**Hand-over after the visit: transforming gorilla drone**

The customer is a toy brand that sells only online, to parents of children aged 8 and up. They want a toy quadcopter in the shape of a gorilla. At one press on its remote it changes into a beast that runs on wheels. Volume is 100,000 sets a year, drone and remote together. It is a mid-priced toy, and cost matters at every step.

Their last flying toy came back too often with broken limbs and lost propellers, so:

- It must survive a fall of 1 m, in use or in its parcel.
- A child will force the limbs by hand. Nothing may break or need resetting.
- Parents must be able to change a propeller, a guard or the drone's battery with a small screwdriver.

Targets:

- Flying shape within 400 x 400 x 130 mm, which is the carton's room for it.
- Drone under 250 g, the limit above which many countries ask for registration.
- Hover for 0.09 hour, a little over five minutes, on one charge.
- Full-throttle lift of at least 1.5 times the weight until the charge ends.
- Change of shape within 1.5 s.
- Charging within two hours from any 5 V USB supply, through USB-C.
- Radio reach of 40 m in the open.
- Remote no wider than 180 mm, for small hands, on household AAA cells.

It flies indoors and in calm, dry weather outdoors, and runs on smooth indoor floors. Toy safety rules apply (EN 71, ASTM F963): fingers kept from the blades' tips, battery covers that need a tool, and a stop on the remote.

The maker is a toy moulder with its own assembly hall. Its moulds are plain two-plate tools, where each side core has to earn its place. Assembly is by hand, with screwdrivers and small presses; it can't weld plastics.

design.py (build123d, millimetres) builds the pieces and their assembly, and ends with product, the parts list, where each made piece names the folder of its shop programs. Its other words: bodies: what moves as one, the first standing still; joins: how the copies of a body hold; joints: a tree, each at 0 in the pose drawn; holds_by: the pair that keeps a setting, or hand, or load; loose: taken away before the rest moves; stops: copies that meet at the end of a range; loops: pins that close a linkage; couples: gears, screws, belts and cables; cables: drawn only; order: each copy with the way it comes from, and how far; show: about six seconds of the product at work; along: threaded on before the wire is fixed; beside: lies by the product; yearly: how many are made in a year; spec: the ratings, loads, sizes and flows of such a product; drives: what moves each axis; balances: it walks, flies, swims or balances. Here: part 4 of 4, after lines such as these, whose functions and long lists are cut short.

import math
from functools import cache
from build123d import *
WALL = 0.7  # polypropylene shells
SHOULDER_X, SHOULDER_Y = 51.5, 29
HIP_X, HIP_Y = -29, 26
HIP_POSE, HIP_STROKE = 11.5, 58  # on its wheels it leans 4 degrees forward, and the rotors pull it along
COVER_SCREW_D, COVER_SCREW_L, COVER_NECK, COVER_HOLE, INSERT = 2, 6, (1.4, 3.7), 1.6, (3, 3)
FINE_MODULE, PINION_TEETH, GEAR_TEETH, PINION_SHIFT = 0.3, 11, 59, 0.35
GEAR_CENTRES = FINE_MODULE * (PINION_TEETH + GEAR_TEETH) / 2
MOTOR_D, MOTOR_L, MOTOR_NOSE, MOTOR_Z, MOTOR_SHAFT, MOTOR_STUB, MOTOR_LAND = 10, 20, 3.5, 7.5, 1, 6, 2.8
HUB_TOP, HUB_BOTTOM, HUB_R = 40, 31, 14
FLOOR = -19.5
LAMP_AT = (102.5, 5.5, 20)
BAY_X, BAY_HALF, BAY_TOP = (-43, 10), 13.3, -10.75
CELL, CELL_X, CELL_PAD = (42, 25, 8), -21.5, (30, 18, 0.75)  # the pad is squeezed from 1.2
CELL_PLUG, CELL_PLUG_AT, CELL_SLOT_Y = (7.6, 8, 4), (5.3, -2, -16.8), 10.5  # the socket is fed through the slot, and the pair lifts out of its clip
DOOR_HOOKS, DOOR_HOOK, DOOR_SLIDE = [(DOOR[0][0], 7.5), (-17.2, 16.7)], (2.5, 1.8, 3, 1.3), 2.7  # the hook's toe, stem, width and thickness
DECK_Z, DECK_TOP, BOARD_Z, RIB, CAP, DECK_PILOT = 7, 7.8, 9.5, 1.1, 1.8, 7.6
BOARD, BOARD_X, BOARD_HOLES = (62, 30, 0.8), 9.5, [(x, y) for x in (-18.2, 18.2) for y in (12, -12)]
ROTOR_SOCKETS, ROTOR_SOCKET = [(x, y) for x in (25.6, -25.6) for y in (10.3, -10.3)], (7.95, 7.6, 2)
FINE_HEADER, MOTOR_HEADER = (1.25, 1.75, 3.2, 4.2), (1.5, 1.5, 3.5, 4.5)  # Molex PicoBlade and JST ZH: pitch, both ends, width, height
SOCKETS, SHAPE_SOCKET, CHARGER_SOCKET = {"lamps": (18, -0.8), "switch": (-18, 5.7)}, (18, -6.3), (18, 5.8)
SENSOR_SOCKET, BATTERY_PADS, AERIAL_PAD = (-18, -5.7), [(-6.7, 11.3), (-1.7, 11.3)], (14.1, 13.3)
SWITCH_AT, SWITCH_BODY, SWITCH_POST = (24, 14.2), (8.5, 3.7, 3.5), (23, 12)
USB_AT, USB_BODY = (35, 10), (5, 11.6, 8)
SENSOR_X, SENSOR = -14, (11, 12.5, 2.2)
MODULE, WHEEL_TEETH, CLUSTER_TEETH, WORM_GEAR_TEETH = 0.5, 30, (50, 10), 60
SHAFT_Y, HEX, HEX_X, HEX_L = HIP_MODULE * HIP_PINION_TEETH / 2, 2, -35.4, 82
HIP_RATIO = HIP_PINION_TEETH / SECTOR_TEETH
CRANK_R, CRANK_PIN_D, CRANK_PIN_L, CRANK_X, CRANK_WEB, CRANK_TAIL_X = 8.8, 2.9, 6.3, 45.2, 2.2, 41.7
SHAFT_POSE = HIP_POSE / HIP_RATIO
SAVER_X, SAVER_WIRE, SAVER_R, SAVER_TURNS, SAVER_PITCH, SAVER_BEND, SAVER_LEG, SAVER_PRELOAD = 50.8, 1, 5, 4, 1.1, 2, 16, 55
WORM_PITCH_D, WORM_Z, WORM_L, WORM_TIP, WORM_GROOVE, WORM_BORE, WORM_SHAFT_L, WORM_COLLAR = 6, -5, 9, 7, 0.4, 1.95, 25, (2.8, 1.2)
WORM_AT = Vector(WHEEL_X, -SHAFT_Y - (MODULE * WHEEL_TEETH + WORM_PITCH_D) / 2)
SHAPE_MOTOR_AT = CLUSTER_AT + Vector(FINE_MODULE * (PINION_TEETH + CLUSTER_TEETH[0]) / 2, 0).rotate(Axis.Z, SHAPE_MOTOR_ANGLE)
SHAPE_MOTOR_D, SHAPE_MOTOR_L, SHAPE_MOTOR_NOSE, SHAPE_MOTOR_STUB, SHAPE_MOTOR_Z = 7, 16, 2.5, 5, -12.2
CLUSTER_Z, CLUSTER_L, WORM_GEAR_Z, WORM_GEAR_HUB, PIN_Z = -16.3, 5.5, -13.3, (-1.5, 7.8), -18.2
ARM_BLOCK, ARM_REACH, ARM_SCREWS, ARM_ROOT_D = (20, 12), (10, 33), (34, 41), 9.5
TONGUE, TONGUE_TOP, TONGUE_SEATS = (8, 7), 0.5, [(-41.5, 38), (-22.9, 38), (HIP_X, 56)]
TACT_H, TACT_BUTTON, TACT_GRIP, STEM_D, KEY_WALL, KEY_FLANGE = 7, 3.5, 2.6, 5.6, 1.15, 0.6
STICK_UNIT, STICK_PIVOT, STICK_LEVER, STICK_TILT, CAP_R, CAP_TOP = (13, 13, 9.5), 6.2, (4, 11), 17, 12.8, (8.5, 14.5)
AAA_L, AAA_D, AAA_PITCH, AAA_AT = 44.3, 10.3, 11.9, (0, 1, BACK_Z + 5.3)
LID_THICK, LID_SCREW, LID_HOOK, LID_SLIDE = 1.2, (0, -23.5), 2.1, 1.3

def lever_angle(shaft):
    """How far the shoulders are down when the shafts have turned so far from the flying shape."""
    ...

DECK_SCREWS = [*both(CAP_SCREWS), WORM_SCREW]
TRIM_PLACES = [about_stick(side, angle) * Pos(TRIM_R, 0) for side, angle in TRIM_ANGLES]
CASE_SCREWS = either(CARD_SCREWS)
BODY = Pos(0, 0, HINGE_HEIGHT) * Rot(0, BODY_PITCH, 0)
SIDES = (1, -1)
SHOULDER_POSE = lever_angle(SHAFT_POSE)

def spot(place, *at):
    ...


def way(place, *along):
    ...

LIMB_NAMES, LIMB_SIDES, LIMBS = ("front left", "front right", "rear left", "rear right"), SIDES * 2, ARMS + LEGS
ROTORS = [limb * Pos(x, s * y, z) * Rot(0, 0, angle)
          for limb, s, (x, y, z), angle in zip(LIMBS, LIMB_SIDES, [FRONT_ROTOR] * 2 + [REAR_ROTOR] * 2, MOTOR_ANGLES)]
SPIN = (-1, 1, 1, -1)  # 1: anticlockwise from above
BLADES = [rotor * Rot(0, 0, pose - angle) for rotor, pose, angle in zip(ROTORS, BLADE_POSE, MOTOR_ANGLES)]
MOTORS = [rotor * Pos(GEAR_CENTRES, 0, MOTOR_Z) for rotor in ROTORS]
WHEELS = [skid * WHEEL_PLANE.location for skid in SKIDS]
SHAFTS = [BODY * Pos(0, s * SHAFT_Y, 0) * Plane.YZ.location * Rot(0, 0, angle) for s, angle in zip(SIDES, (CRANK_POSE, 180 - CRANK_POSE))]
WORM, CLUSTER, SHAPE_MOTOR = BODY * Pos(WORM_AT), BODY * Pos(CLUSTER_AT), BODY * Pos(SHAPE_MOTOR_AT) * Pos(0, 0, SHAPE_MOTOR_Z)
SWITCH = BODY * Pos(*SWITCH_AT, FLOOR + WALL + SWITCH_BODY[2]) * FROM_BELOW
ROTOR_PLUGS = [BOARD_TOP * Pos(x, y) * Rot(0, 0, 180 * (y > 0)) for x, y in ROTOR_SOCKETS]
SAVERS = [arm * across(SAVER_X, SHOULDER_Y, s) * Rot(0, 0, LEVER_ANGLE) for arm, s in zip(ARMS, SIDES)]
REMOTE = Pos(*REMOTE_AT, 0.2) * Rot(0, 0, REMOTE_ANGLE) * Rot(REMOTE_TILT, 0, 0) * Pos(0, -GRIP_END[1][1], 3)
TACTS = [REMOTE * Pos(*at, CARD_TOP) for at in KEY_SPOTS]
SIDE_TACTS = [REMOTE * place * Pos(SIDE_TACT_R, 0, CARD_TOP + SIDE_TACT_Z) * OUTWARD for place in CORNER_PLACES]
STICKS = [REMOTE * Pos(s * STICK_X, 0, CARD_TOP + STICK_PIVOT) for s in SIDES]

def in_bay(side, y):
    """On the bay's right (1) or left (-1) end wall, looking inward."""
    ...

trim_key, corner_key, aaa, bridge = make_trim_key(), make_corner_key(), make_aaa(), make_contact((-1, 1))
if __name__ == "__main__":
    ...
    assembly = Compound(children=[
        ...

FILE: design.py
        *[in_bay(s, AAA_AT[1] - s * AAA_PITCH / 2) * Rot(0, 0, 90 - 90 * s) * bridge for s in SIDES],  # Bridge contact
    ])


# ---- The product

YELLOW, BLACK, GREY, WHITE, SILVER = "#e3d12c plastic", "#1f1d22 plastic", "#9c9ca0 plastic", "#ecebe4 plastic", "silver paint"
POM, UP, DOWN, AHEAD, BEHIND = "acetal (POM)", way(BODY, 0, 0, 1), way(BODY, 0, 0, -1), way(BODY, 1, 0, 0), way(BODY, -1, 0, 0)
PROPELLERS = ("Front propeller cw-1", "Front propeller ccw-1", "Rear propeller ccw-1", "Rear propeller cw-1")
GUARDS = ("Front guard-1", "Front guard-2", "Rear guard-1", "Rear guard-2")
SHELLS = ("Forearm left-1", "Forearm right-1", "Hind leg left-1", "Hind leg right-1")
FRAMES = ("Forearm frame left-1", "Forearm frame right-1", "Leg frame left-1", "Leg frame right-1")
ROOTS = ("Upper arm left-1", "Upper arm right-1", "Hip sector left-1", "Hip sector right-1")
TRIMS = ("Collar-1", "Collar-2", "Hip disc left-1", "Hip disc right-1")
TYRES = ("Front wheel-1", "Front wheel-2", "Rear wheel-1", "Rear wheel-2")
HINGES = ("left shoulder", "right shoulder", "left hip", "right hip")
ROTOR_MOTOR, SHAPE_MOTOR_NAME = "coreless motor 10 x 20, shaft 1, 3.7 V, 46000 rpm", "coreless motor 7 x 16, shaft 1, 3.7 V, 46000 rpm"
SHAFT_STROKE = HIP_STROKE / HIP_RATIO


def made(name, material, finish, folder=None, **more):
    return {name: {"folder": folder or name.lower().replace(" ", "_").replace("-", "_"), "material": material, "finish": finish, **more}}


def bought(name, what, material, finish, grams, **more):
    return {name: {"bought": what, "material": material, "finish": finish, "grams": grams, **more}}


def copies(name, first, count):
    return [f"{name}-{first + k}" for k in range(count)]


def root_screws(k):
    name, count = ("Arm screw", len(ARM_SCREWS)) if k < 2 else ("Hip screw", len(TONGUE_SEATS))
    return copies(name, 1 + count * (k % 2), count)


def put(names, direction=None, travel=30):
    return {"put": [names] if isinstance(names, str) else names, **({"from": direction, "travel": travel} if direction else {})}


def rolled_in(name, pivot, angle, *moves):
    """It comes down into mesh, and rolls about the (y, z) pivot until its journals lie in their seats."""
    return {"put": [name], "turn": {"at": spot(BODY, 0, *pivot), "axis": AHEAD, "angle": angle},
            "path": [way(BODY, 0, *move) for move in (*moves, (0, 50))]}


def hinge(name, on, moves, place, axis=(0, 0, 1), **more):
    return {"name": name, "type": "hinge", "on": on, "moves": moves, "at": spot(place, 0, 0, 0), "axis": way(place, *axis), **more}


def limb_groups(k):
    n, up, down, axle = k + 1, way(LIMBS[k], 0, 0, 1), way(LIMBS[k], 0, 0, -1), way(WHEELS[k], 0, 0, 1)
    shoulder = [{"group": f"shoulder {n}", "steps": [put(ROOTS[k]), put(f"Saver spring-{n}", BEHIND, 15),
                                                     put(TRIMS[k], way(LIMBS[k], 0, LIMB_SIDES[k], 0), 40)]}] if k < 2 else []
    disc = [] if k < 2 else [put(TRIMS[k], up, 10), put(f"Disc screw-{k - 1}", down)]
    return [
        {"group": f"motor {n}", "steps": [put([f"Rotor motor can-{n}", f"Rotor motor shaft-{n}"]), put(f"Pinion-{n}", down, 10)]},
        {"group": f"spindle {n}", "steps": [put(f"Rotor shaft-{n}"), put(f"Gear-{n}", down, 10)]},
        {"group": f"pod {n}", "steps": [put(f"Carrier-{n}"), put(f"Bush-{2 * n - 1}", down, 10), put(f"Bush-{2 * n}", up, 10),
                                        put(f"@motor {n}", up, 45), put(f"@spindle {n}", down, 60)]},
        {"group": f"skid {n}", "steps": [put(f"Skid-{n}"), put(TYRES[k], axle, 15), put(f"Wheel pin-{n}", axle, 15)]},
        {"group": f"shell {n}", "steps": [put(SHELLS[k]), put(f"@pod {n}", down, 80), put(f"Pod screw-{n}", up), *disc]}, *shoulder]


def limb_steps(k):
    """Onto a root whose bearings the deck has shut."""
    up, down = way(LIMBS[k], 0, 0, 1), way(LIMBS[k], 0, 0, -1)
    shell, frame, screws = put(f"@shell {k + 1}", up, 40), put(FRAMES[k], down), put(root_screws(k), down)
    return [*([frame, screws, shell] if k < 2 else [shell, frame, screws]), put(copies("Frame screw", 3 * k + 1, 3), down), put(f"@skid {k + 1}", down)]


def rotor_steps(k):
    up = way(ROTORS[k], 0, 0, 1)
    return [put(GUARDS[k], up, 50), put(copies("Guard screw", 2 * k + 1, 2), up), put(PROPELLERS[k], up, 40),
            put(f"Propeller screw-{k + 1}", way(BLADES[k], 0, SPIN[k], 0), 10)]


def lead(colour, d, *stations):
    """A wire through (body, place, point) stations."""
    points = [Vector(spot(place, *at)) for _, place, at in stations]
    runs = [(b - a).normalized() for a, b in zip(points, points[1:])]
    heads = [(a + b).normalized() for a, b in zip(runs[:1] + runs, runs + runs[-1:])]
    return {"d": d, "finish": f"{colour} plastic",
            "through": [[body, [round(v, 2) for v in p], [round(v, 3) for v in h]] for (body, _, _), p, h in zip(stations, points, heads)]}


def in_torso(*points):
    return [("torso", BODY, at) for at in points]


def from_plug(at, pin, series=FINE_HEADER):
    """The plus pin, 1, lies toward -y; pin counts half pitches from the middle."""
    x, y, top = BOARD_X + at[0], at[1] - series[0] / 2 * pin, BOARD_Z + BOARD[2] + series[3] + 1
    return in_torso((x, y, top), (x, y, top + 0.8))


def rotor_lead(k, pin):
    """From the board, in a loop over the hinge, along the limb and up the tower. In every plug the plus lead is on the same side."""
    s, name, e = LIMB_SIDES[k], LIMB_NAMES[k], 0.55 * pin
    plug = [("torso", ROTOR_PLUGS[k], (-pin, -ROTOR_SOCKET[1] / 2 - out, ROTOR_SOCKET[2] / 2)) for out in (2, 3)]
    if k < 2:
        torso = [(39, 21, 12 + e), (45, 26, 11.5 + e), (47.5, 31, 8.5 + e)]
        limb = [(48.5, 36, 3.5 + e), (49, 42, 2 + e), (49.5, 58, 2 + e), (53, 66, 4.5 + e), (60, 73, 7 + e), (67, 79, 10 + e)]
    else:
        torso = [(-19, 19, 11.6 + e), (-24, 19.3, 11.9 + e), (-25.9 + e, 21.5, 8.5), (-25.9 + e, 25.7, 5.2)]
        limb = [(-25.9 + e, 28.5, 4.7), (-26.2 + e, 33, 4.4), (-26.2 + e, 40, 4.4), (-25.3 + e, 48, 3.5), (-25.5, 58, 3 + e), (-29, 68, 2 + e),
                (-37, 79, 1 + e), (-56, 80, 3 + e), (-67, 83, 7 + e)]
    tower = [(15.5, 5.4, 9.5 + e), (10, 7.2, 9.5 + e), (5.4 + e, 7.8, 16), (4.8 + e, 7, 25), (7 + e, 3.8, 28.7), (GEAR_CENTRES + 2 * pin, 0.5, 28.5),
             (GEAR_CENTRES + 2 * pin, 0, MOTOR_Z + MOTOR_L - 0.4)]
    colour = {1: ("white", "black"), -1: ("red", "blue")}[SPIN[k]][pin < 0]
    return lead(colour, 1, *plug, *in_torso(*((x, s * y, z) for x, y, z in torso)),
                *((name, LIMBS[k], (x, s * y, z)) for x, y, z in limb), *((name, ROTORS[k], (x, s * y, z)) for x, y, z in tower))


def torso_leads():
    pairs, (x, y, _), (u, v, w) = (("red", 1), ("black", -1)), SHAPE_MOTOR_AT, CELL_PLUG_AT
    return [
        *(lead(c, 0.8, *from_plug(SHAPE_SOCKET, p, MOTOR_HEADER),
               *in_torso((23 + p / 2, -12, 15.5), (x + p, -17, 12), (x + p, -16.8, 7), (x + 1.4 * p, y - 1, SHAPE_MOTOR_Z + SHAPE_MOTOR_L - 0.4)))
          for c, p in pairs),
        *(lead(c, 0.6, *from_plug(SOCKETS["lamps"], p),
               *in_torso((34, s - p / 3, 19), (50, 2 * s - p / 3, 24), (85, s * LAMP_AT[1] - p, LAMP_AT[2]),
                         (LAMP_AT[0] - 4, s * LAMP_AT[1] - 1.25 * p, LAMP_AT[2]))) for c, p in pairs for s in SIDES),
        *(lead(c, 0.6, *from_plug(SOCKETS["switch"], p),
               *in_torso((-4, 7 - p / 2, 17), (12, 11 - p / 2, 16), (20 + p / 2, 17, 14), (23 + p / 2, 22.8, 8.5), (24 + p / 2, 21, 0),
                         (SWITCH_AT[0] + 1.25 + 1.25 * p, SWITCH_AT[1] + 1, -9), (SWITCH_AT[0] + 1.25 + 1.25 * p, SWITCH_AT[1], FLOOR + WALL + 6.7)))
          for c, p in pairs),
        *(lead(c, 0.8, *from_plug(CHARGER_SOCKET, 3 * p),
               *in_torso((33, 8 - p / 2, 18), (41, 10 - p / 2, 14), (41.6, 10 - p / 2, 10), (39.5, 10.5 - p / 2, 6.5), (USB_AT[0] + 1, USB_AT[1] - p, -4),
                         (USB_AT[0], USB_AT[1] - 2 * p, FLOOR + USB_BODY[2]))) for c, p in pairs),
        *(lead(c, 0.6, *from_plug(SENSOR_SOCKET, 2 * p),
               *in_torso((-6 + p * 0.7, -12, 15.5), (-4.5 + p * 0.7, -16, 11), (-4.5 + p * 0.7, -15.5, 5.5), (-7, -9, 4 + p * 0.7), (-10, -1, 4.5 + p * 0.7),
                         (SENSOR_X + SENSOR[2] / 2, 2.5, 5 + p))) for c, p in (("red", 1), ("white", 0), ("black", -1))),
        *(lead(c, 1.8, *in_torso((BOARD_X + at[0], at[1], BOARD_Z), (BOARD_X + at[0], at[1], 3), (u + 2 * p, CELL_SLOT_Y + 0.5, BAY_TOP + 2),
                                 (u + 2 * p, CELL_SLOT_Y, w + 2.5), (u + 2 * p, v + CELL_PLUG[1] + 1.5, w), (u + 2 * p, v + CELL_PLUG[1], w)))
          for (c, p), at in zip(pairs, BATTERY_PADS[::-1])),
        *(lead(c, 1.8, *in_torso((u + 2 * p, v - 6, w), (u + 2 * p, v - 8, w + 0.5), (u + 2 * p, v - 9.5, w + 3), (u + 2 * p, v - 6, w + 4.6),
                                 (u + p, 2 * p - 3, w + 4.6), (CELL_X + CELL[0] / 2, 2 * p - 3, w + 3))) for c, p in pairs)]


KEYS = ["Take-off key-1", "Shape key-1", "Power key-1", "Speed key-1", *copies("Trim key", 1, len(TRIM_PLACES)), *copies("Corner key", 1, 2)]
SWITCHES = [*copies("Key switch", 1, len(TACTS)), *copies("Corner switch", 1, 2)]
BUTTONS = [*copies("Key switch button", 1, len(TACTS)), *copies("Corner switch button", 1, 2)]
KEY_NAMES, STICK_NAMES = [name.lower().replace("-", " ") for name in KEYS], ("right stick", "left stick")
HEADERS = [*copies("Rotor socket", 1, 4), *copies("Socket", 1, len(SOCKETS)), "Shape socket-1", "Charger socket-1", "Sensor socket-1"]
PLUGS = [*copies("Rotor plug", 1, 4), *copies("Plug", 1, len(SOCKETS)), "Shape plug-1", "Charger plug-1", "Sensor plug-1"]
CONTACTS = ["Minus contact-1", "Plus contact-1", *copies("Bridge contact", 1, 2)]
REMOTE_CASE = ["Remote back-1", "Remote front-1", "Remote lid-1", "Remote board-1", "Lid screw-1", "Lid insert-1", "Pilot lamp-1", "Aerial-2", *SWITCHES, *CONTACTS,
               *copies("Remote cell", 1, 3), *copies("Case screw", 1, len(CASE_SCREWS)), *copies("Grip screw", 1, 2), *copies("Stick body", 1, 2)]
AMBER, SLATE = "#e8b214 plastic", "#6b7890 plastic"
REMOTE_UP, REMOTE_DOWN = way(REMOTE, 0, 0, 1), way(REMOTE, 0, 0, -1)
TACT, SIDE_TACT = "tactile switch 6 x 6 x 7, surface mount, 1.6 N", "right-angle tactile switch 7 x 7, button 7, 1.6 N"
STICK = "thumb stick 13 x 13, two 10k potentiometers, sprung to centre"
CAPTIVE = "captive pan-head screw M2 x 6, neck 1.4 x 3.7, cross recess"
CAPTIVE_THREAD = [{"male": True, "d": COVER_SCREW_D, "pitch": 0.4, "from": [0, 0, -COVER_NECK[1]], "to": [0, 0, -COVER_SCREW_L]}]

product = {
    "name": "Transforming quadcopter",
    "yearly": 100000,
    "pieces": {
        **made("Belly", "PP", YELLOW),
        **made("Deck", "PP", BLACK),
        **made("Back", "PP", BLACK),
        **made("Armour left", "PP", YELLOW),
        **made("Armour right", "PP", YELLOW),
        **made("Head", "PP", YELLOW),
        **made("Ear left", "PP", "#6d665e plastic"),
        **made("Ear right", "PP", "#6d665e plastic"),
        **made("Visor", "PC", "#45434f plastic"),
        **made("Jaw", "PP", BLACK),
        **made("Battery door", "PP", BLACK),
        **made("Flight board", "FR4", "green"),
        **made("Pinion", "PA6", WHITE),
        **made("Gear", POM, WHITE),
        **made("Cluster gear", "PA6", WHITE),
        **made("Worm gear", POM, WHITE),
        **made("Worm", "brass C360", "brass"),
        **made("Worm wheel", POM, WHITE),
        **made("Worm shaft", "stainless steel 304", "steel"),
        **made("Clutch dog", "PA6", WHITE),
        **made("Clutch spring", "spring steel", "steel"),
        **made("Spring seat", POM, WHITE),
        **made("Hexagon shaft", "stainless steel 303", "steel"),
        **made("Crank", POM, WHITE),
        **made("Hip pinion", POM, WHITE),
        **made("Hip sector left", "PA6", BLACK),
        **made("Hip sector right", "PA6", BLACK),
        **made("Upper arm left", "PA6", BLACK),
        **made("Upper arm right", "PA6", BLACK),
        **made("Saver spring", "spring steel", "steel", flexible=True),
        **made("Collar", "ABS", SILVER),
        **made("Hip disc left", "ABS", SILVER),
        **made("Hip disc right", "ABS", SILVER),
        **made("Forearm left", "PP", YELLOW),
        **made("Forearm right", "PP", YELLOW),
        **made("Forearm frame left", "PP", BLACK),
        **made("Forearm frame right", "PP", BLACK),
        **made("Hind leg left", "PP", BLACK),
        **made("Hind leg right", "PP", BLACK),
        **made("Leg frame left", "PP", BLACK),
        **made("Leg frame right", "PP", BLACK),
        **made("Skid", "PP", BLACK),
        **made("Front wheel", "PA6", GREY),
        **made("Rear wheel", "PA6", GREY),
        **made("Wheel pin", "stainless steel 304", "steel"),
        **made("Carrier", "PA6", BLACK),
        **made("Rotor shaft", "stainless steel 304", "steel"),
        **made("Front guard", "PP", YELLOW, "guard"),
        **made("Rear guard", "PP", BLACK, "guard"),
        **made("Front propeller cw", "PP", YELLOW, "propeller_cw"),
        **made("Front propeller ccw", "PP", YELLOW, "propeller_ccw"),
        **made("Rear propeller cw", "PP", BLACK, "propeller_cw"),
        **made("Rear propeller ccw", "PP", BLACK, "propeller_ccw"),
        **{f"{name} screw": {"bought": "TAPPING 1.7x5"} for name in ("Armour", "Back", "Board", "Frame", "Arm", "Disc", "Pod", "Guard", "Grip")},
        **{f"{name} screw": {"bought": "TAPPING 1.7x8"} for name in ("Deck", "Head", "Case")},
        "Hip screw": {"bought": "TAPPING 1.7x10"}, "Propeller screw": {"bought": "TAPPING 1.2x5"},
        **bought("Door screw", CAPTIVE, "stainless steel", "steel", 0.23, threads=CAPTIVE_THREAD), "Door insert": {"bought": "INSERT M2x3"},
        **bought("Lid screw", CAPTIVE, "stainless steel", "steel", 0.23, threads=CAPTIVE_THREAD), "Lid insert": {"bought": "INSERT M2x3"},
        "Cluster pin": {"bought": "ISO2338 1.5x12"}, "Eye lamp": {"bought": "LED 3", "finish": "clear"},
        **bought("Rotor motor can", ROTOR_MOTOR, "steel, nickel plated", "nickel", 7.81),
        **bought("Rotor motor shaft", ROTOR_MOTOR, "stainless steel", "steel", 0.19),
        **bought("Shape motor can", SHAPE_MOTOR_NAME, "steel, nickel plated", "nickel", 2.5),
        **bought("Shape motor shaft", SHAPE_MOTOR_NAME, "stainless steel", "steel", 0.15),
        **bought("Bush", "sintered bronze bush 2 x 4 x 3", "sintered bronze", "bronze", 0.18),
        **bought("Worm bush", "sintered bronze bush 2 x 3 x 3", "sintered bronze", "bronze", 0.08),
        **bought("Battery", "lithium polymer pouch cell 802540, 3.7 V, 700 mAh, 25C, with a protection board that carries its thermistor",
                 "foil pouch, lithium polymer", "silver foil", 16.5),
        **bought("Barometer foam", "self-adhesive open-cell foam cap 4 x 4 x 3", "foam", "black foam", 0.01),
        **bought("Aerial", "insulated solid wire 0.8 x 31, for 2.4 GHz", "copper", GREY, 0.08),
        **bought("Battery pad", "self-adhesive foam tape 30 x 18 x 1.2", "foam", "black foam", 0.06),
        **bought("Battery socket", "2-pole battery socket on 60 mm leads of 0.75 mm2, 1.5 mm round pins, keyed, 15 A, 30 A in bursts", "PA6", WHITE, 0.4),
        **bought("Battery plug", "2-pole battery plug, 1.5 mm round pins, keyed, 15 A, 30 A in bursts", "PA6", WHITE, 0.4),
        **bought("Charging socket", "snap-in USB-C charging socket, 5 V 3 A, with its 5k1 resistors and two leads", "PA6", BLACK, 0.8),
        **bought("Rotor socket", "2-pole flat locking board header, 2 mm pitch, 6.5 A steady", "PA6", BLACK, 0.17),
        **bought("Rotor plug", "2-pole flat locking crimp plug, 2 mm pitch, 6.5 A steady", "PA6", BLACK, 0.1),
        **bought("Socket", "2-pole board header, 1.25 mm pitch, 1 A steady", "PA6", WHITE, 0.06),
        **bought("Plug", "2-pole crimp plug, 1.25 mm pitch, 1 A steady", "PA6", WHITE, 0.04),
        **bought("Shape socket", "2-pole board header, 1.5 mm pitch, 1 A steady", "PA6", WHITE, 0.08),
        **bought("Shape plug", "2-pole crimp plug, 1.5 mm pitch, 1 A steady", "PA6", WHITE, 0.05),
        **bought("Charger socket", "4-pole board header, 1.25 mm pitch, 1 A steady", "PA6", WHITE, 0.1),
        **bought("Charger plug", "4-pole crimp plug, 1.25 mm pitch, 1 A steady", "PA6", WHITE, 0.06),
        **bought("Sensor socket", "3-pole board header, 1.25 mm pitch", "PA6", WHITE, 0.08),
        **bought("Sensor plug", "3-pole crimp plug, 1.25 mm pitch", "PA6", WHITE, 0.05),
        **bought("Switch body", "slide switch SPDT, 8.5 x 3.7, 2 mm travel, lever 3", "zinc steel", "zinc steel", 0.24),
        **bought("Switch lever", "slide switch SPDT, 8.5 x 3.7, 2 mm travel, lever 3", "pom", BLACK, 0.04),
        **bought("Angle sensor body", "rotary position sensor 10k, 11 x 12.5 x 2.2, hexagon bore 2", "PBT", BLACK, 0.33),
        **bought("Angle sensor rotor", "rotary position sensor 10k, 11 x 12.5 x 2.2, hexagon bore 2", "pom", WHITE, 0.04),
        **made("Remote back", "ABS", BLACK),
        **made("Remote front", "ABS", BLACK),
        **made("Remote lid", "ABS", BLACK),
        **made("Remote board", "FR4", "green"),
        **made("Take-off key", "ABS", AMBER),
        **made("Shape key", "ABS", AMBER),
        **made("Corner key", "ABS", AMBER),
        **made("Stick cap", "ABS", AMBER),
        **made("Power key", "ABS", SLATE),
        **made("Speed key", "ABS", SLATE),
        **made("Trim key", "ABS", SLATE),
        "Pilot lamp": {"bought": "LED 3", "finish": "#d02020 plastic"}, "Remote cell": {"bought": "CELL AAA", "grams": 11.5},
        **bought("Key switch", TACT, "pa6", BLACK, 0.25), **bought("Key switch button", TACT, "pom", GREY, 0.058),
        **bought("Corner switch", SIDE_TACT, "pa6", BLACK, 0.45), **bought("Corner switch button", SIDE_TACT, "pom", GREY, 0.058),
        **bought("Stick body", STICK, "zinc steel", "zinc steel", 2.6), **bought("Stick cradle", STICK, "pom", WHITE, 0.1),
        **bought("Stick lever", STICK, "pom", BLACK, 0.25),
        **bought("Minus contact", "AAA cell contact, spring, with solder tag", "steel, nickel plated", "nickel", 0.4),
        **bought("Plus contact", "AAA cell contact, button, with solder tag", "steel, nickel plated", "nickel", 0.3),
        **bought("Bridge contact", "AAA cell contact, spring and button", "steel, nickel plated", "nickel", 0.7),
    },
    "bodies": {
        "torso": ["Belly-1"],
        **{name: [SHELLS[k], FRAMES[k], ROOTS[k], TRIMS[k], GUARDS[k],
                  *(f"{piece}-{k + 1}" for piece in ("Carrier", "Pod screw", "Rotor motor can", "Skid", "Wheel pin")), *copies("Bush", 2 * k + 1, 2),
                  *copies("Guard screw", 2 * k + 1, 2), *copies("Frame screw", 3 * k + 1, 3), *root_screws(k),
                  f"Saver spring-{k + 1}" if k < 2 else f"Disc screw-{k - 1}"]
           for k, name in enumerate(LIMB_NAMES)},
        **{f"{name} rotor": [PROPELLERS[k], *(f"{piece}-{k + 1}" for piece in ("Rotor shaft", "Gear", "Propeller screw"))]
           for k, name in enumerate(LIMB_NAMES)},
        **{f"{name} armature": [f"Rotor motor shaft-{k + 1}", f"Pinion-{k + 1}"] for k, name in enumerate(LIMB_NAMES)},
        **{f"{name} wheel": [TYRES[k]] for k, name in enumerate(LIMB_NAMES)},
        # the worm wheel is free on the shaft, and turns with it only until the clutch slips
        "drive shaft": ["Hexagon shaft-2", "Crank-2", "Hip pinion-2", "Worm wheel-1", "Clutch dog-1", "Clutch spring-1", "Spring seat-1"],
        "counter shaft": ["Hexagon shaft-1", "Crank-1", "Hip pinion-1", "Angle sensor rotor-1"],
        "worm": ["Worm shaft-1", "Worm-1", "Worm gear-1"], "cluster": ["Cluster gear-1"], "shape armature": ["Shape motor shaft-1", "Pinion-5"],
        "switch lever": ["Switch lever-1"],
        "remote": REMOTE_CASE,
        **{name: [key, button] for name, key, button in zip(KEY_NAMES, KEYS, BUTTONS)},
        **{name: [f"Stick lever-{k + 1}", f"Stick cap-{k + 1}"] for k, name in enumerate(STICK_NAMES)},
        **{f"{name} cradle": [f"Stick cradle-{k + 1}"] for k, name in enumerate(STICK_NAMES)},
    },
    "joins": [
        *([f"{a}-{n}", f"{b}-{n}", "press"] for n in range(1, 5)
          for a, b in (("Pinion", "Rotor motor shaft"), ("Gear", "Rotor shaft"), ("Rotor motor can", "Carrier"), ("Wheel pin", "Skid"))),
        *([f"Bush-{n}", f"Carrier-{(n + 1) // 2}", "press"] for n in range(1, 9)),
        *([f"Skid-{k + 1}", FRAMES[k], "snap"] for k in range(4)),
        *([TRIMS[k], ROOTS[k], "press"] for k in range(2)), *([f"Saver spring-{k + 1}", ROOTS[k], "clamp"] for k in range(2)),
        *([f"{piece}-{n}", f"Hexagon shaft-{n}", "press"] for n in (1, 2) for piece in ("Crank", "Hip pinion")),
        ["Spring seat-1", "Hexagon shaft-2", "press"], ["Clutch dog-1", "Hexagon shaft-2", "press"],
        ["Pinion-5", "Shape motor shaft-1", "press"], ["Worm gear-1", "Worm shaft-1", "press"], ["Worm-1", "Worm shaft-1", "press"],
        ["Worm bush-1", "Belly-1", "press"], ["Worm bush-2", "Deck-1", "press"], ["Cluster pin-1", "Belly-1", "press"],
        ["Shape motor can-1", "Deck-1", "press"], ["Switch body-1", "Belly-1", "press"], ["Charging socket-1", "Belly-1", "snap"],
        ["Door insert-1", "Belly-1", "press"], ["Lid insert-1", "Remote back-1", "press"],
        ["Eye lamp-1", "Visor-1", "glue"], ["Eye lamp-2", "Visor-1", "glue"], ["Battery pad-1", "Battery-1", "glue"],
        ["Barometer foam-1", "Flight board-1", "glue"],
        *([name, "Flight board-1", "solder"] for name in [*HEADERS, "Aerial-1"]),
        # plugs hold by the friction of their contacts, and pull out by hand
        *([plug, header, "press"] for plug, header in zip(PLUGS, HEADERS)), ["Battery plug-1", "Battery socket-1", "press"],
        *([key, button, "press"] for key, button in zip(KEYS, BUTTONS)), *([f"Stick cap-{n}", f"Stick lever-{n}", "press"] for n in (1, 2)),
        *([name, "Remote board-1", "solder"] for name in [*SWITCHES, *CONTACTS[:2], "Stick body-1", "Stick body-2", "Pilot lamp-1", "Aerial-2"]),
    ],
    "joints": [
        hinge("shape change", "torso", "drive shaft", SHAFTS[1], (0, 0, -1), range=[-SHAFT_POSE, SHAFT_STROKE - SHAFT_POSE]),
        hinge("counter shaft", "torso", "counter shaft", SHAFTS[0]),
        *(hinge(HINGES[k], "torso", LIMB_NAMES[k], BODY * Pos(SHOULDER_X, s * SHOULDER_Y), (-s, 0, 0),
                range=[-SHOULDER_POSE, lever_angle(SHAFT_STROKE) - SHOULDER_POSE]) for k, s in enumerate(SIDES)),
        *(hinge(HINGES[k + 2], "torso", LIMB_NAMES[k + 2], BODY * Pos(HIP_X, s * HIP_Y), (-s, 0, 0), range=[-HIP_POSE, HIP_STROKE - HIP_POSE])
          for k, s in enumerate(SIDES)),
        hinge("worm", "torso", "worm", WORM), hinge("cluster", "torso", "cluster", CLUSTER * Pos(0, 0, CLUSTER_Z)),
        hinge("shape motor", "torso", "shape armature", SHAPE_MOTOR),
        *(hinge(f"{name} rotor", name, f"{name} rotor", ROTORS[k] * Pos(0, 0, HUB_TOP / 2), (0, 0, SPIN[k])) for k, name in enumerate(LIMB_NAMES)),
        *(hinge(f"{name} motor", name, f"{name} armature", MOTORS[k], (0, 0, SPIN[k])) for k, name in enumerate(LIMB_NAMES)),
        *(hinge(f"{name} wheel", name, f"{name} wheel", WHEELS[k]) for k, name in enumerate(LIMB_NAMES)),
        {"name": "power", "type": "slide", "on": "torso", "moves": "switch lever", "at": spot(SWITCH, 0, 0, 0), "axis": AHEAD, "range": [0, 2]},
        {"name": "pick up", "type": "slide", "on": "torso", "moves": "remote", "at": spot(REMOTE, 0, 0, 0), "axis": [-0.48, -0.87, 0.1],
         "range": [0, 100], "loose": True, "holds_by": "hand"},
        *({"name": name, "type": "slide", "on": "remote", "moves": name, "at": spot(place, 0, 0, TACT_H), "axis": way(place, 0, 0, -1),
           "range": [0, 0.25]} for name, place in zip(KEY_NAMES, TACTS + SIDE_TACTS)),
        *(hinge(f"{name} ahead", "remote", f"{name} cradle", place, (-1, 0, 0), range=[-STICK_TILT, STICK_TILT])
          for name, place in zip(STICK_NAMES, STICKS)),
        *(hinge(f"{name} across", f"{name} cradle", name, place, (0, 1, 0), range=[-STICK_TILT, STICK_TILT])
          for name, place in zip(STICK_NAMES, STICKS)),
    ],
    "stops": [{"joint": joint, "at": -pose, "between": [root, "Belly-1"]}
              for joint, pose, root in zip(HINGES, [SHOULDER_POSE] * 2 + [HIP_POSE] * 2, ROOTS)],
    "couples": [
        {"follows": "counter shaft", "drive": "shape change", "ratio": 1, "between": ["Hip pinion-1", "Hip pinion-2"]},
        {"follows": "left hip", "drive": "counter shaft", "ratio": HIP_RATIO, "between": ["Hip sector left-1", "Hip pinion-1"]},
        {"follows": "right hip", "drive": "shape change", "ratio": HIP_RATIO, "between": ["Hip sector right-1", "Hip pinion-2"]},
        {"follows": "worm", "drive": "shape change", "ratio": -WHEEL_TEETH, "between": ["Worm-1", "Worm wheel-1"]},
        {"follows": "cluster", "drive": "worm", "ratio": -WORM_GEAR_TEETH / CLUSTER_TEETH[1], "between": ["Cluster gear-1", "Worm gear-1"]},
        {"follows": "shape motor", "drive": "cluster", "ratio": -CLUSTER_TEETH[0] / PINION_TEETH, "between": ["Pinion-5", "Cluster gear-1"]},
        *({"follows": f"{name} motor", "drive": f"{name} rotor", "ratio": -GEAR_TEETH / PINION_TEETH, "between": [f"Pinion-{k + 1}", f"Gear-{k + 1}"]}
          for k, name in enumerate(LIMB_NAMES)),
    ],
    "loops": [{"type": "slot", "between": [LIMB_NAMES[k], shaft], "at": spot(SHAFTS[k], CRANK_R, 0, SAVER_X), "axis": AHEAD,
               "along": way(SAVERS[k], 1, 0, 0)}
              for k, shaft in enumerate(("counter shaft", "drive shaft"))],
    # Rotors: 0.77 mN m an amp, through 59 to 11; the board holds each to 4 A. Each hovers at 4,800 rpm and 7.2 mN m, and lifts 106 g at 6,600 rpm and 12.6 mN m.
    # Shape change: 0.4 mN m through 818 to 1, of which 30% gets through. Rising onto the wheels takes 0.08 N m; the clutch sets the peak, and the worm is the brake.
    "drives": [*({"joint": f"{name} rotor", "by": [f"Rotor motor can-{k + 1}", f"Rotor motor shaft-{k + 1}"], "rated": 0.011, "peak": 0.014,
                  "speed": 39600} for k, name in enumerate(LIMB_NAMES)),
               {"joint": "shape change", "by": ["Shape motor can-1", "Shape motor shaft-1"], "rated": 0.098, "peak": 0.15, "speed": 120}],
    "balances": True,
    "beside": ["Remote back-1"],

    # Rails: VBAT, 3.7 V from the cell, 6.3 A in hover (four motors at 74% duty), 14.4 at full throttle and 17 with every motor at its limit, through the battery plug to the flight board.
    #   VSW, the same behind the slide switch, 0.1 A.
    #   +3V0 from the regulator U5 on VSW, 60 mA, for processor, radio, motion sensor, barometer and angle sensor.
    #   VBUS, 5 V from the charging socket, 0.45 A: socket J12, charger U6. The eyes glow while it charges.
    # Rotor motors, 2.1 A each in hover and 3.6 at full throttle: MOSFETs Q1 to Q4 with their diodes, sockets J1 to J4, one pair of 0.2 mm2 leads over each hinge.
    #   A shunt under each MOSFET and its amplifier, U7 to U10, tell the processor its current: it holds that to 4 A, and cuts a motor that stays there for 0.3 s.
    # Shape motor, 0.8 A when the clutch slips: bridge Q5 to Q8, socket J5. Angle sensor: analogue input, socket J8.
    # Eye lamps, 2 x 8 mA: Q9, socket J6. Slide switch: socket J7.
    # Remote: 4.5 V from three AAA cells, 30 mA, by the contacts' tags to its own board, whose regulator gives 3 V for processor, radio, keys, lamp and buzzer.
    #   The sticks hang on a port pin, so that it takes under 10 uA when it is off.
    # Stop: the slide switch takes the gates' supply away; the remote's two corner keys, a stall, a tilt or a lost signal cuts the motors through the processor.
    "cables": [*(rotor_lead(k, pin) for k in range(4) for pin in SIDES), *torso_leads()],
    "order": [
        *(group for k in range(4) for group in limb_groups(k)),
        {"group": "worm", "steps": [put("Worm shaft-1"), put("Worm-1", UP), put("Worm gear-1", DOWN)]},
        {"group": "drive shaft", "steps": [put("Hexagon shaft-2"), put("Hip pinion-2", BEHIND),
                                           *(put(name, AHEAD, 40) for name in ("Spring seat-1", "Clutch spring-1", "Worm wheel-1", "Clutch dog-1", "Crank-2"))]},
        {"group": "counter shaft", "steps": [put("Hexagon shaft-1"), put("Crank-1", AHEAD),
                                             put(["Angle sensor body-1", "Angle sensor rotor-1"], BEHIND, 40), put("Hip pinion-1", BEHIND)]},
        {"group": "shape motor", "steps": [put(["Shape motor can-1", "Shape motor shaft-1"]), put("Pinion-5", DOWN, 10)]},
        {"group": "deck", "steps": [put("Deck-1"), put("Worm bush-2", DOWN), put("@shape motor", UP)]},
        {"group": "board", "steps": [put("Flight board-1"), put([*HEADERS, "Barometer foam-1", "Aerial-1"], UP)]},
        {"group": "visor", "steps": [put("Visor-1"), put(copies("Eye lamp", 1, 2), BEHIND)]},
        {"group": "head", "steps": [put("Head-1"), put("Ear left-1", way(BODY, 0, -1, 0), 10), put("Ear right-1", way(BODY, 0, 1, 0), 10),
                                    put("@visor", AHEAD, 40)]},
        {"group": "top", "steps": [put("Back-1"), put("@head", UP, 60), put("Jaw-1", DOWN), put("Head screw-1", DOWN)]},
        {"group": "battery", "steps": [put("Battery-1"), put("Battery pad-1", UP)]},
        put("Belly-1"), put(["Switch body-1", "Switch lever-1"], UP), put("Charging socket-1", DOWN), put(["Cluster pin-1", "Worm bush-1", "Door insert-1"], UP),
        put("Cluster gear-1", UP), put("@worm", UP, 40),
        # each of these lies in its seats by itself; the timing marks meet at half stroke
        rolled_in("@drive shaft", (WORM_AT.Y + WORM_PITCH_D / 2, 1.5), 22, (1.5, 1)), rolled_in("@counter shaft", (0, 1.3), 24, (2, 1.5)),
        *(rolled_in(ROOTS[k + 2], (2 * s * SHAFT_Y, 3), 11 * s, (s, 1)) for k, s in enumerate(SIDES)),
        *(rolled_in(f"@shoulder {k + 1}", spot(BODY.inverse() * SHAFTS[k], CRANK_R, 0, 0)[1:], 9 * s, (9 * s, 4.8)) for k, s in enumerate(SIDES)),
        put("@deck", UP, 90), put(copies("Deck screw", 1, len(DECK_SCREWS)), DOWN),
        *(step for k in range(4) for step in limb_steps(k)),
        # the battery's socket is soldered to the board beforehand, and goes down through deck and bay with it
        put("@board", UP, 70), put(copies("Board screw", 1, len(BOARD_HOLES)), UP), put("Battery socket-1", DOWN),
        *(put(plug, way(place, 0, -1, 0), 8) for plug, place in zip(PLUGS, ROTOR_PLUGS)), put(PLUGS[4:], UP),
        put("@top", UP, 90), put(copies("Back screw", 1, 4), DOWN), put(["Armour left-1", "Armour right-1"], UP, 90),
        put(copies("Armour screw", 1, 4), DOWN),
        *(step for k in range(4) for step in rotor_steps(k)),
        put("@battery", DOWN), {"put": ["Battery plug-1"], "path": [way(BODY, 0, -4.6, 0), way(BODY, 0, 0, -20)]},
        {"put": ["Battery door-1"], "path": [way(BODY, DOOR_SLIDE, 0, 0), way(BODY, 0, 0, -20)]},
        put("Door screw-1", DOWN),
        {"group": "remote board", "steps": [put("Remote board-1"),
                                            *(put([switch, button], REMOTE_UP, 15) for switch, button in zip(SWITCHES, BUTTONS)),
                                            put(["Pilot lamp-1", "Aerial-2"], REMOTE_UP),
                                            *(put([f"Stick {part}-{n}" for part in ("body", "cradle", "lever")], REMOTE_UP) for n in (1, 2)),
                                            put(copies("Stick cap", 1, 2), REMOTE_UP),
                                            *(put(key, way(place, 0, 0, 1), 15) for key, place in zip(KEYS, TACTS + SIDE_TACTS))]},
        {"group": "remote", "steps": [put("Remote back-1"), put("Lid insert-1", REMOTE_UP), *(put(name, REMOTE_DOWN) for name in CONTACTS),
                                      put("@remote board", REMOTE_UP),  # over the contacts' tags, which are then soldered from above
                                      put("Remote front-1", REMOTE_UP),
                                      put([*copies("Case screw", 1, len(CASE_SCREWS)), *copies("Grip screw", 1, 2)], REMOTE_DOWN),
                                      put(copies("Remote cell", 1, 3), REMOTE_DOWN),
                                      {"put": ["Remote lid-1"], "path": [way(REMOTE, 0, -LID_SLIDE, 0), way(REMOTE, 0, 0, -20)]},
                                      put("Lid screw-1", REMOTE_DOWN)]},
        put("@remote", [0, -1, 0], 200),
    ],
    "show": [
        {"light": True, "seconds": 0.1},
        {"move": {"pick up": 90}, "seconds": 0.4},
        {"move": {"shape change": -SHAFT_POSE, "left stick ahead": STICK_TILT, **{f"{name} rotor": 360 for name in LIMB_NAMES}}, "seconds": 0.8},
        {"move": {f"{name} rotor": 2160 for name in LIMB_NAMES}, "seconds": 1.6, "steady": True},
        {"move": {"shape change": SHAFT_STROKE - SHAFT_POSE, "left stick ahead": 0, "right stick ahead": STICK_TILT}, "seconds": 1.3},
        {"move": {**{f"{name} rotor": 3600 for name in LIMB_NAMES}, **{f"{name} wheel": 720 * s for name, s in zip(LIMB_NAMES, LIMB_SIDES)}},
         "seconds": 1.4, "steady": True},
        {"move": {"shape change": 0, "right stick ahead": 0, "pick up": 0}, "seconds": 1},
    ],
    "spec": {"grams": 310, "volts": 3.7, "watts": 22, "run_hours": 0.09},
}
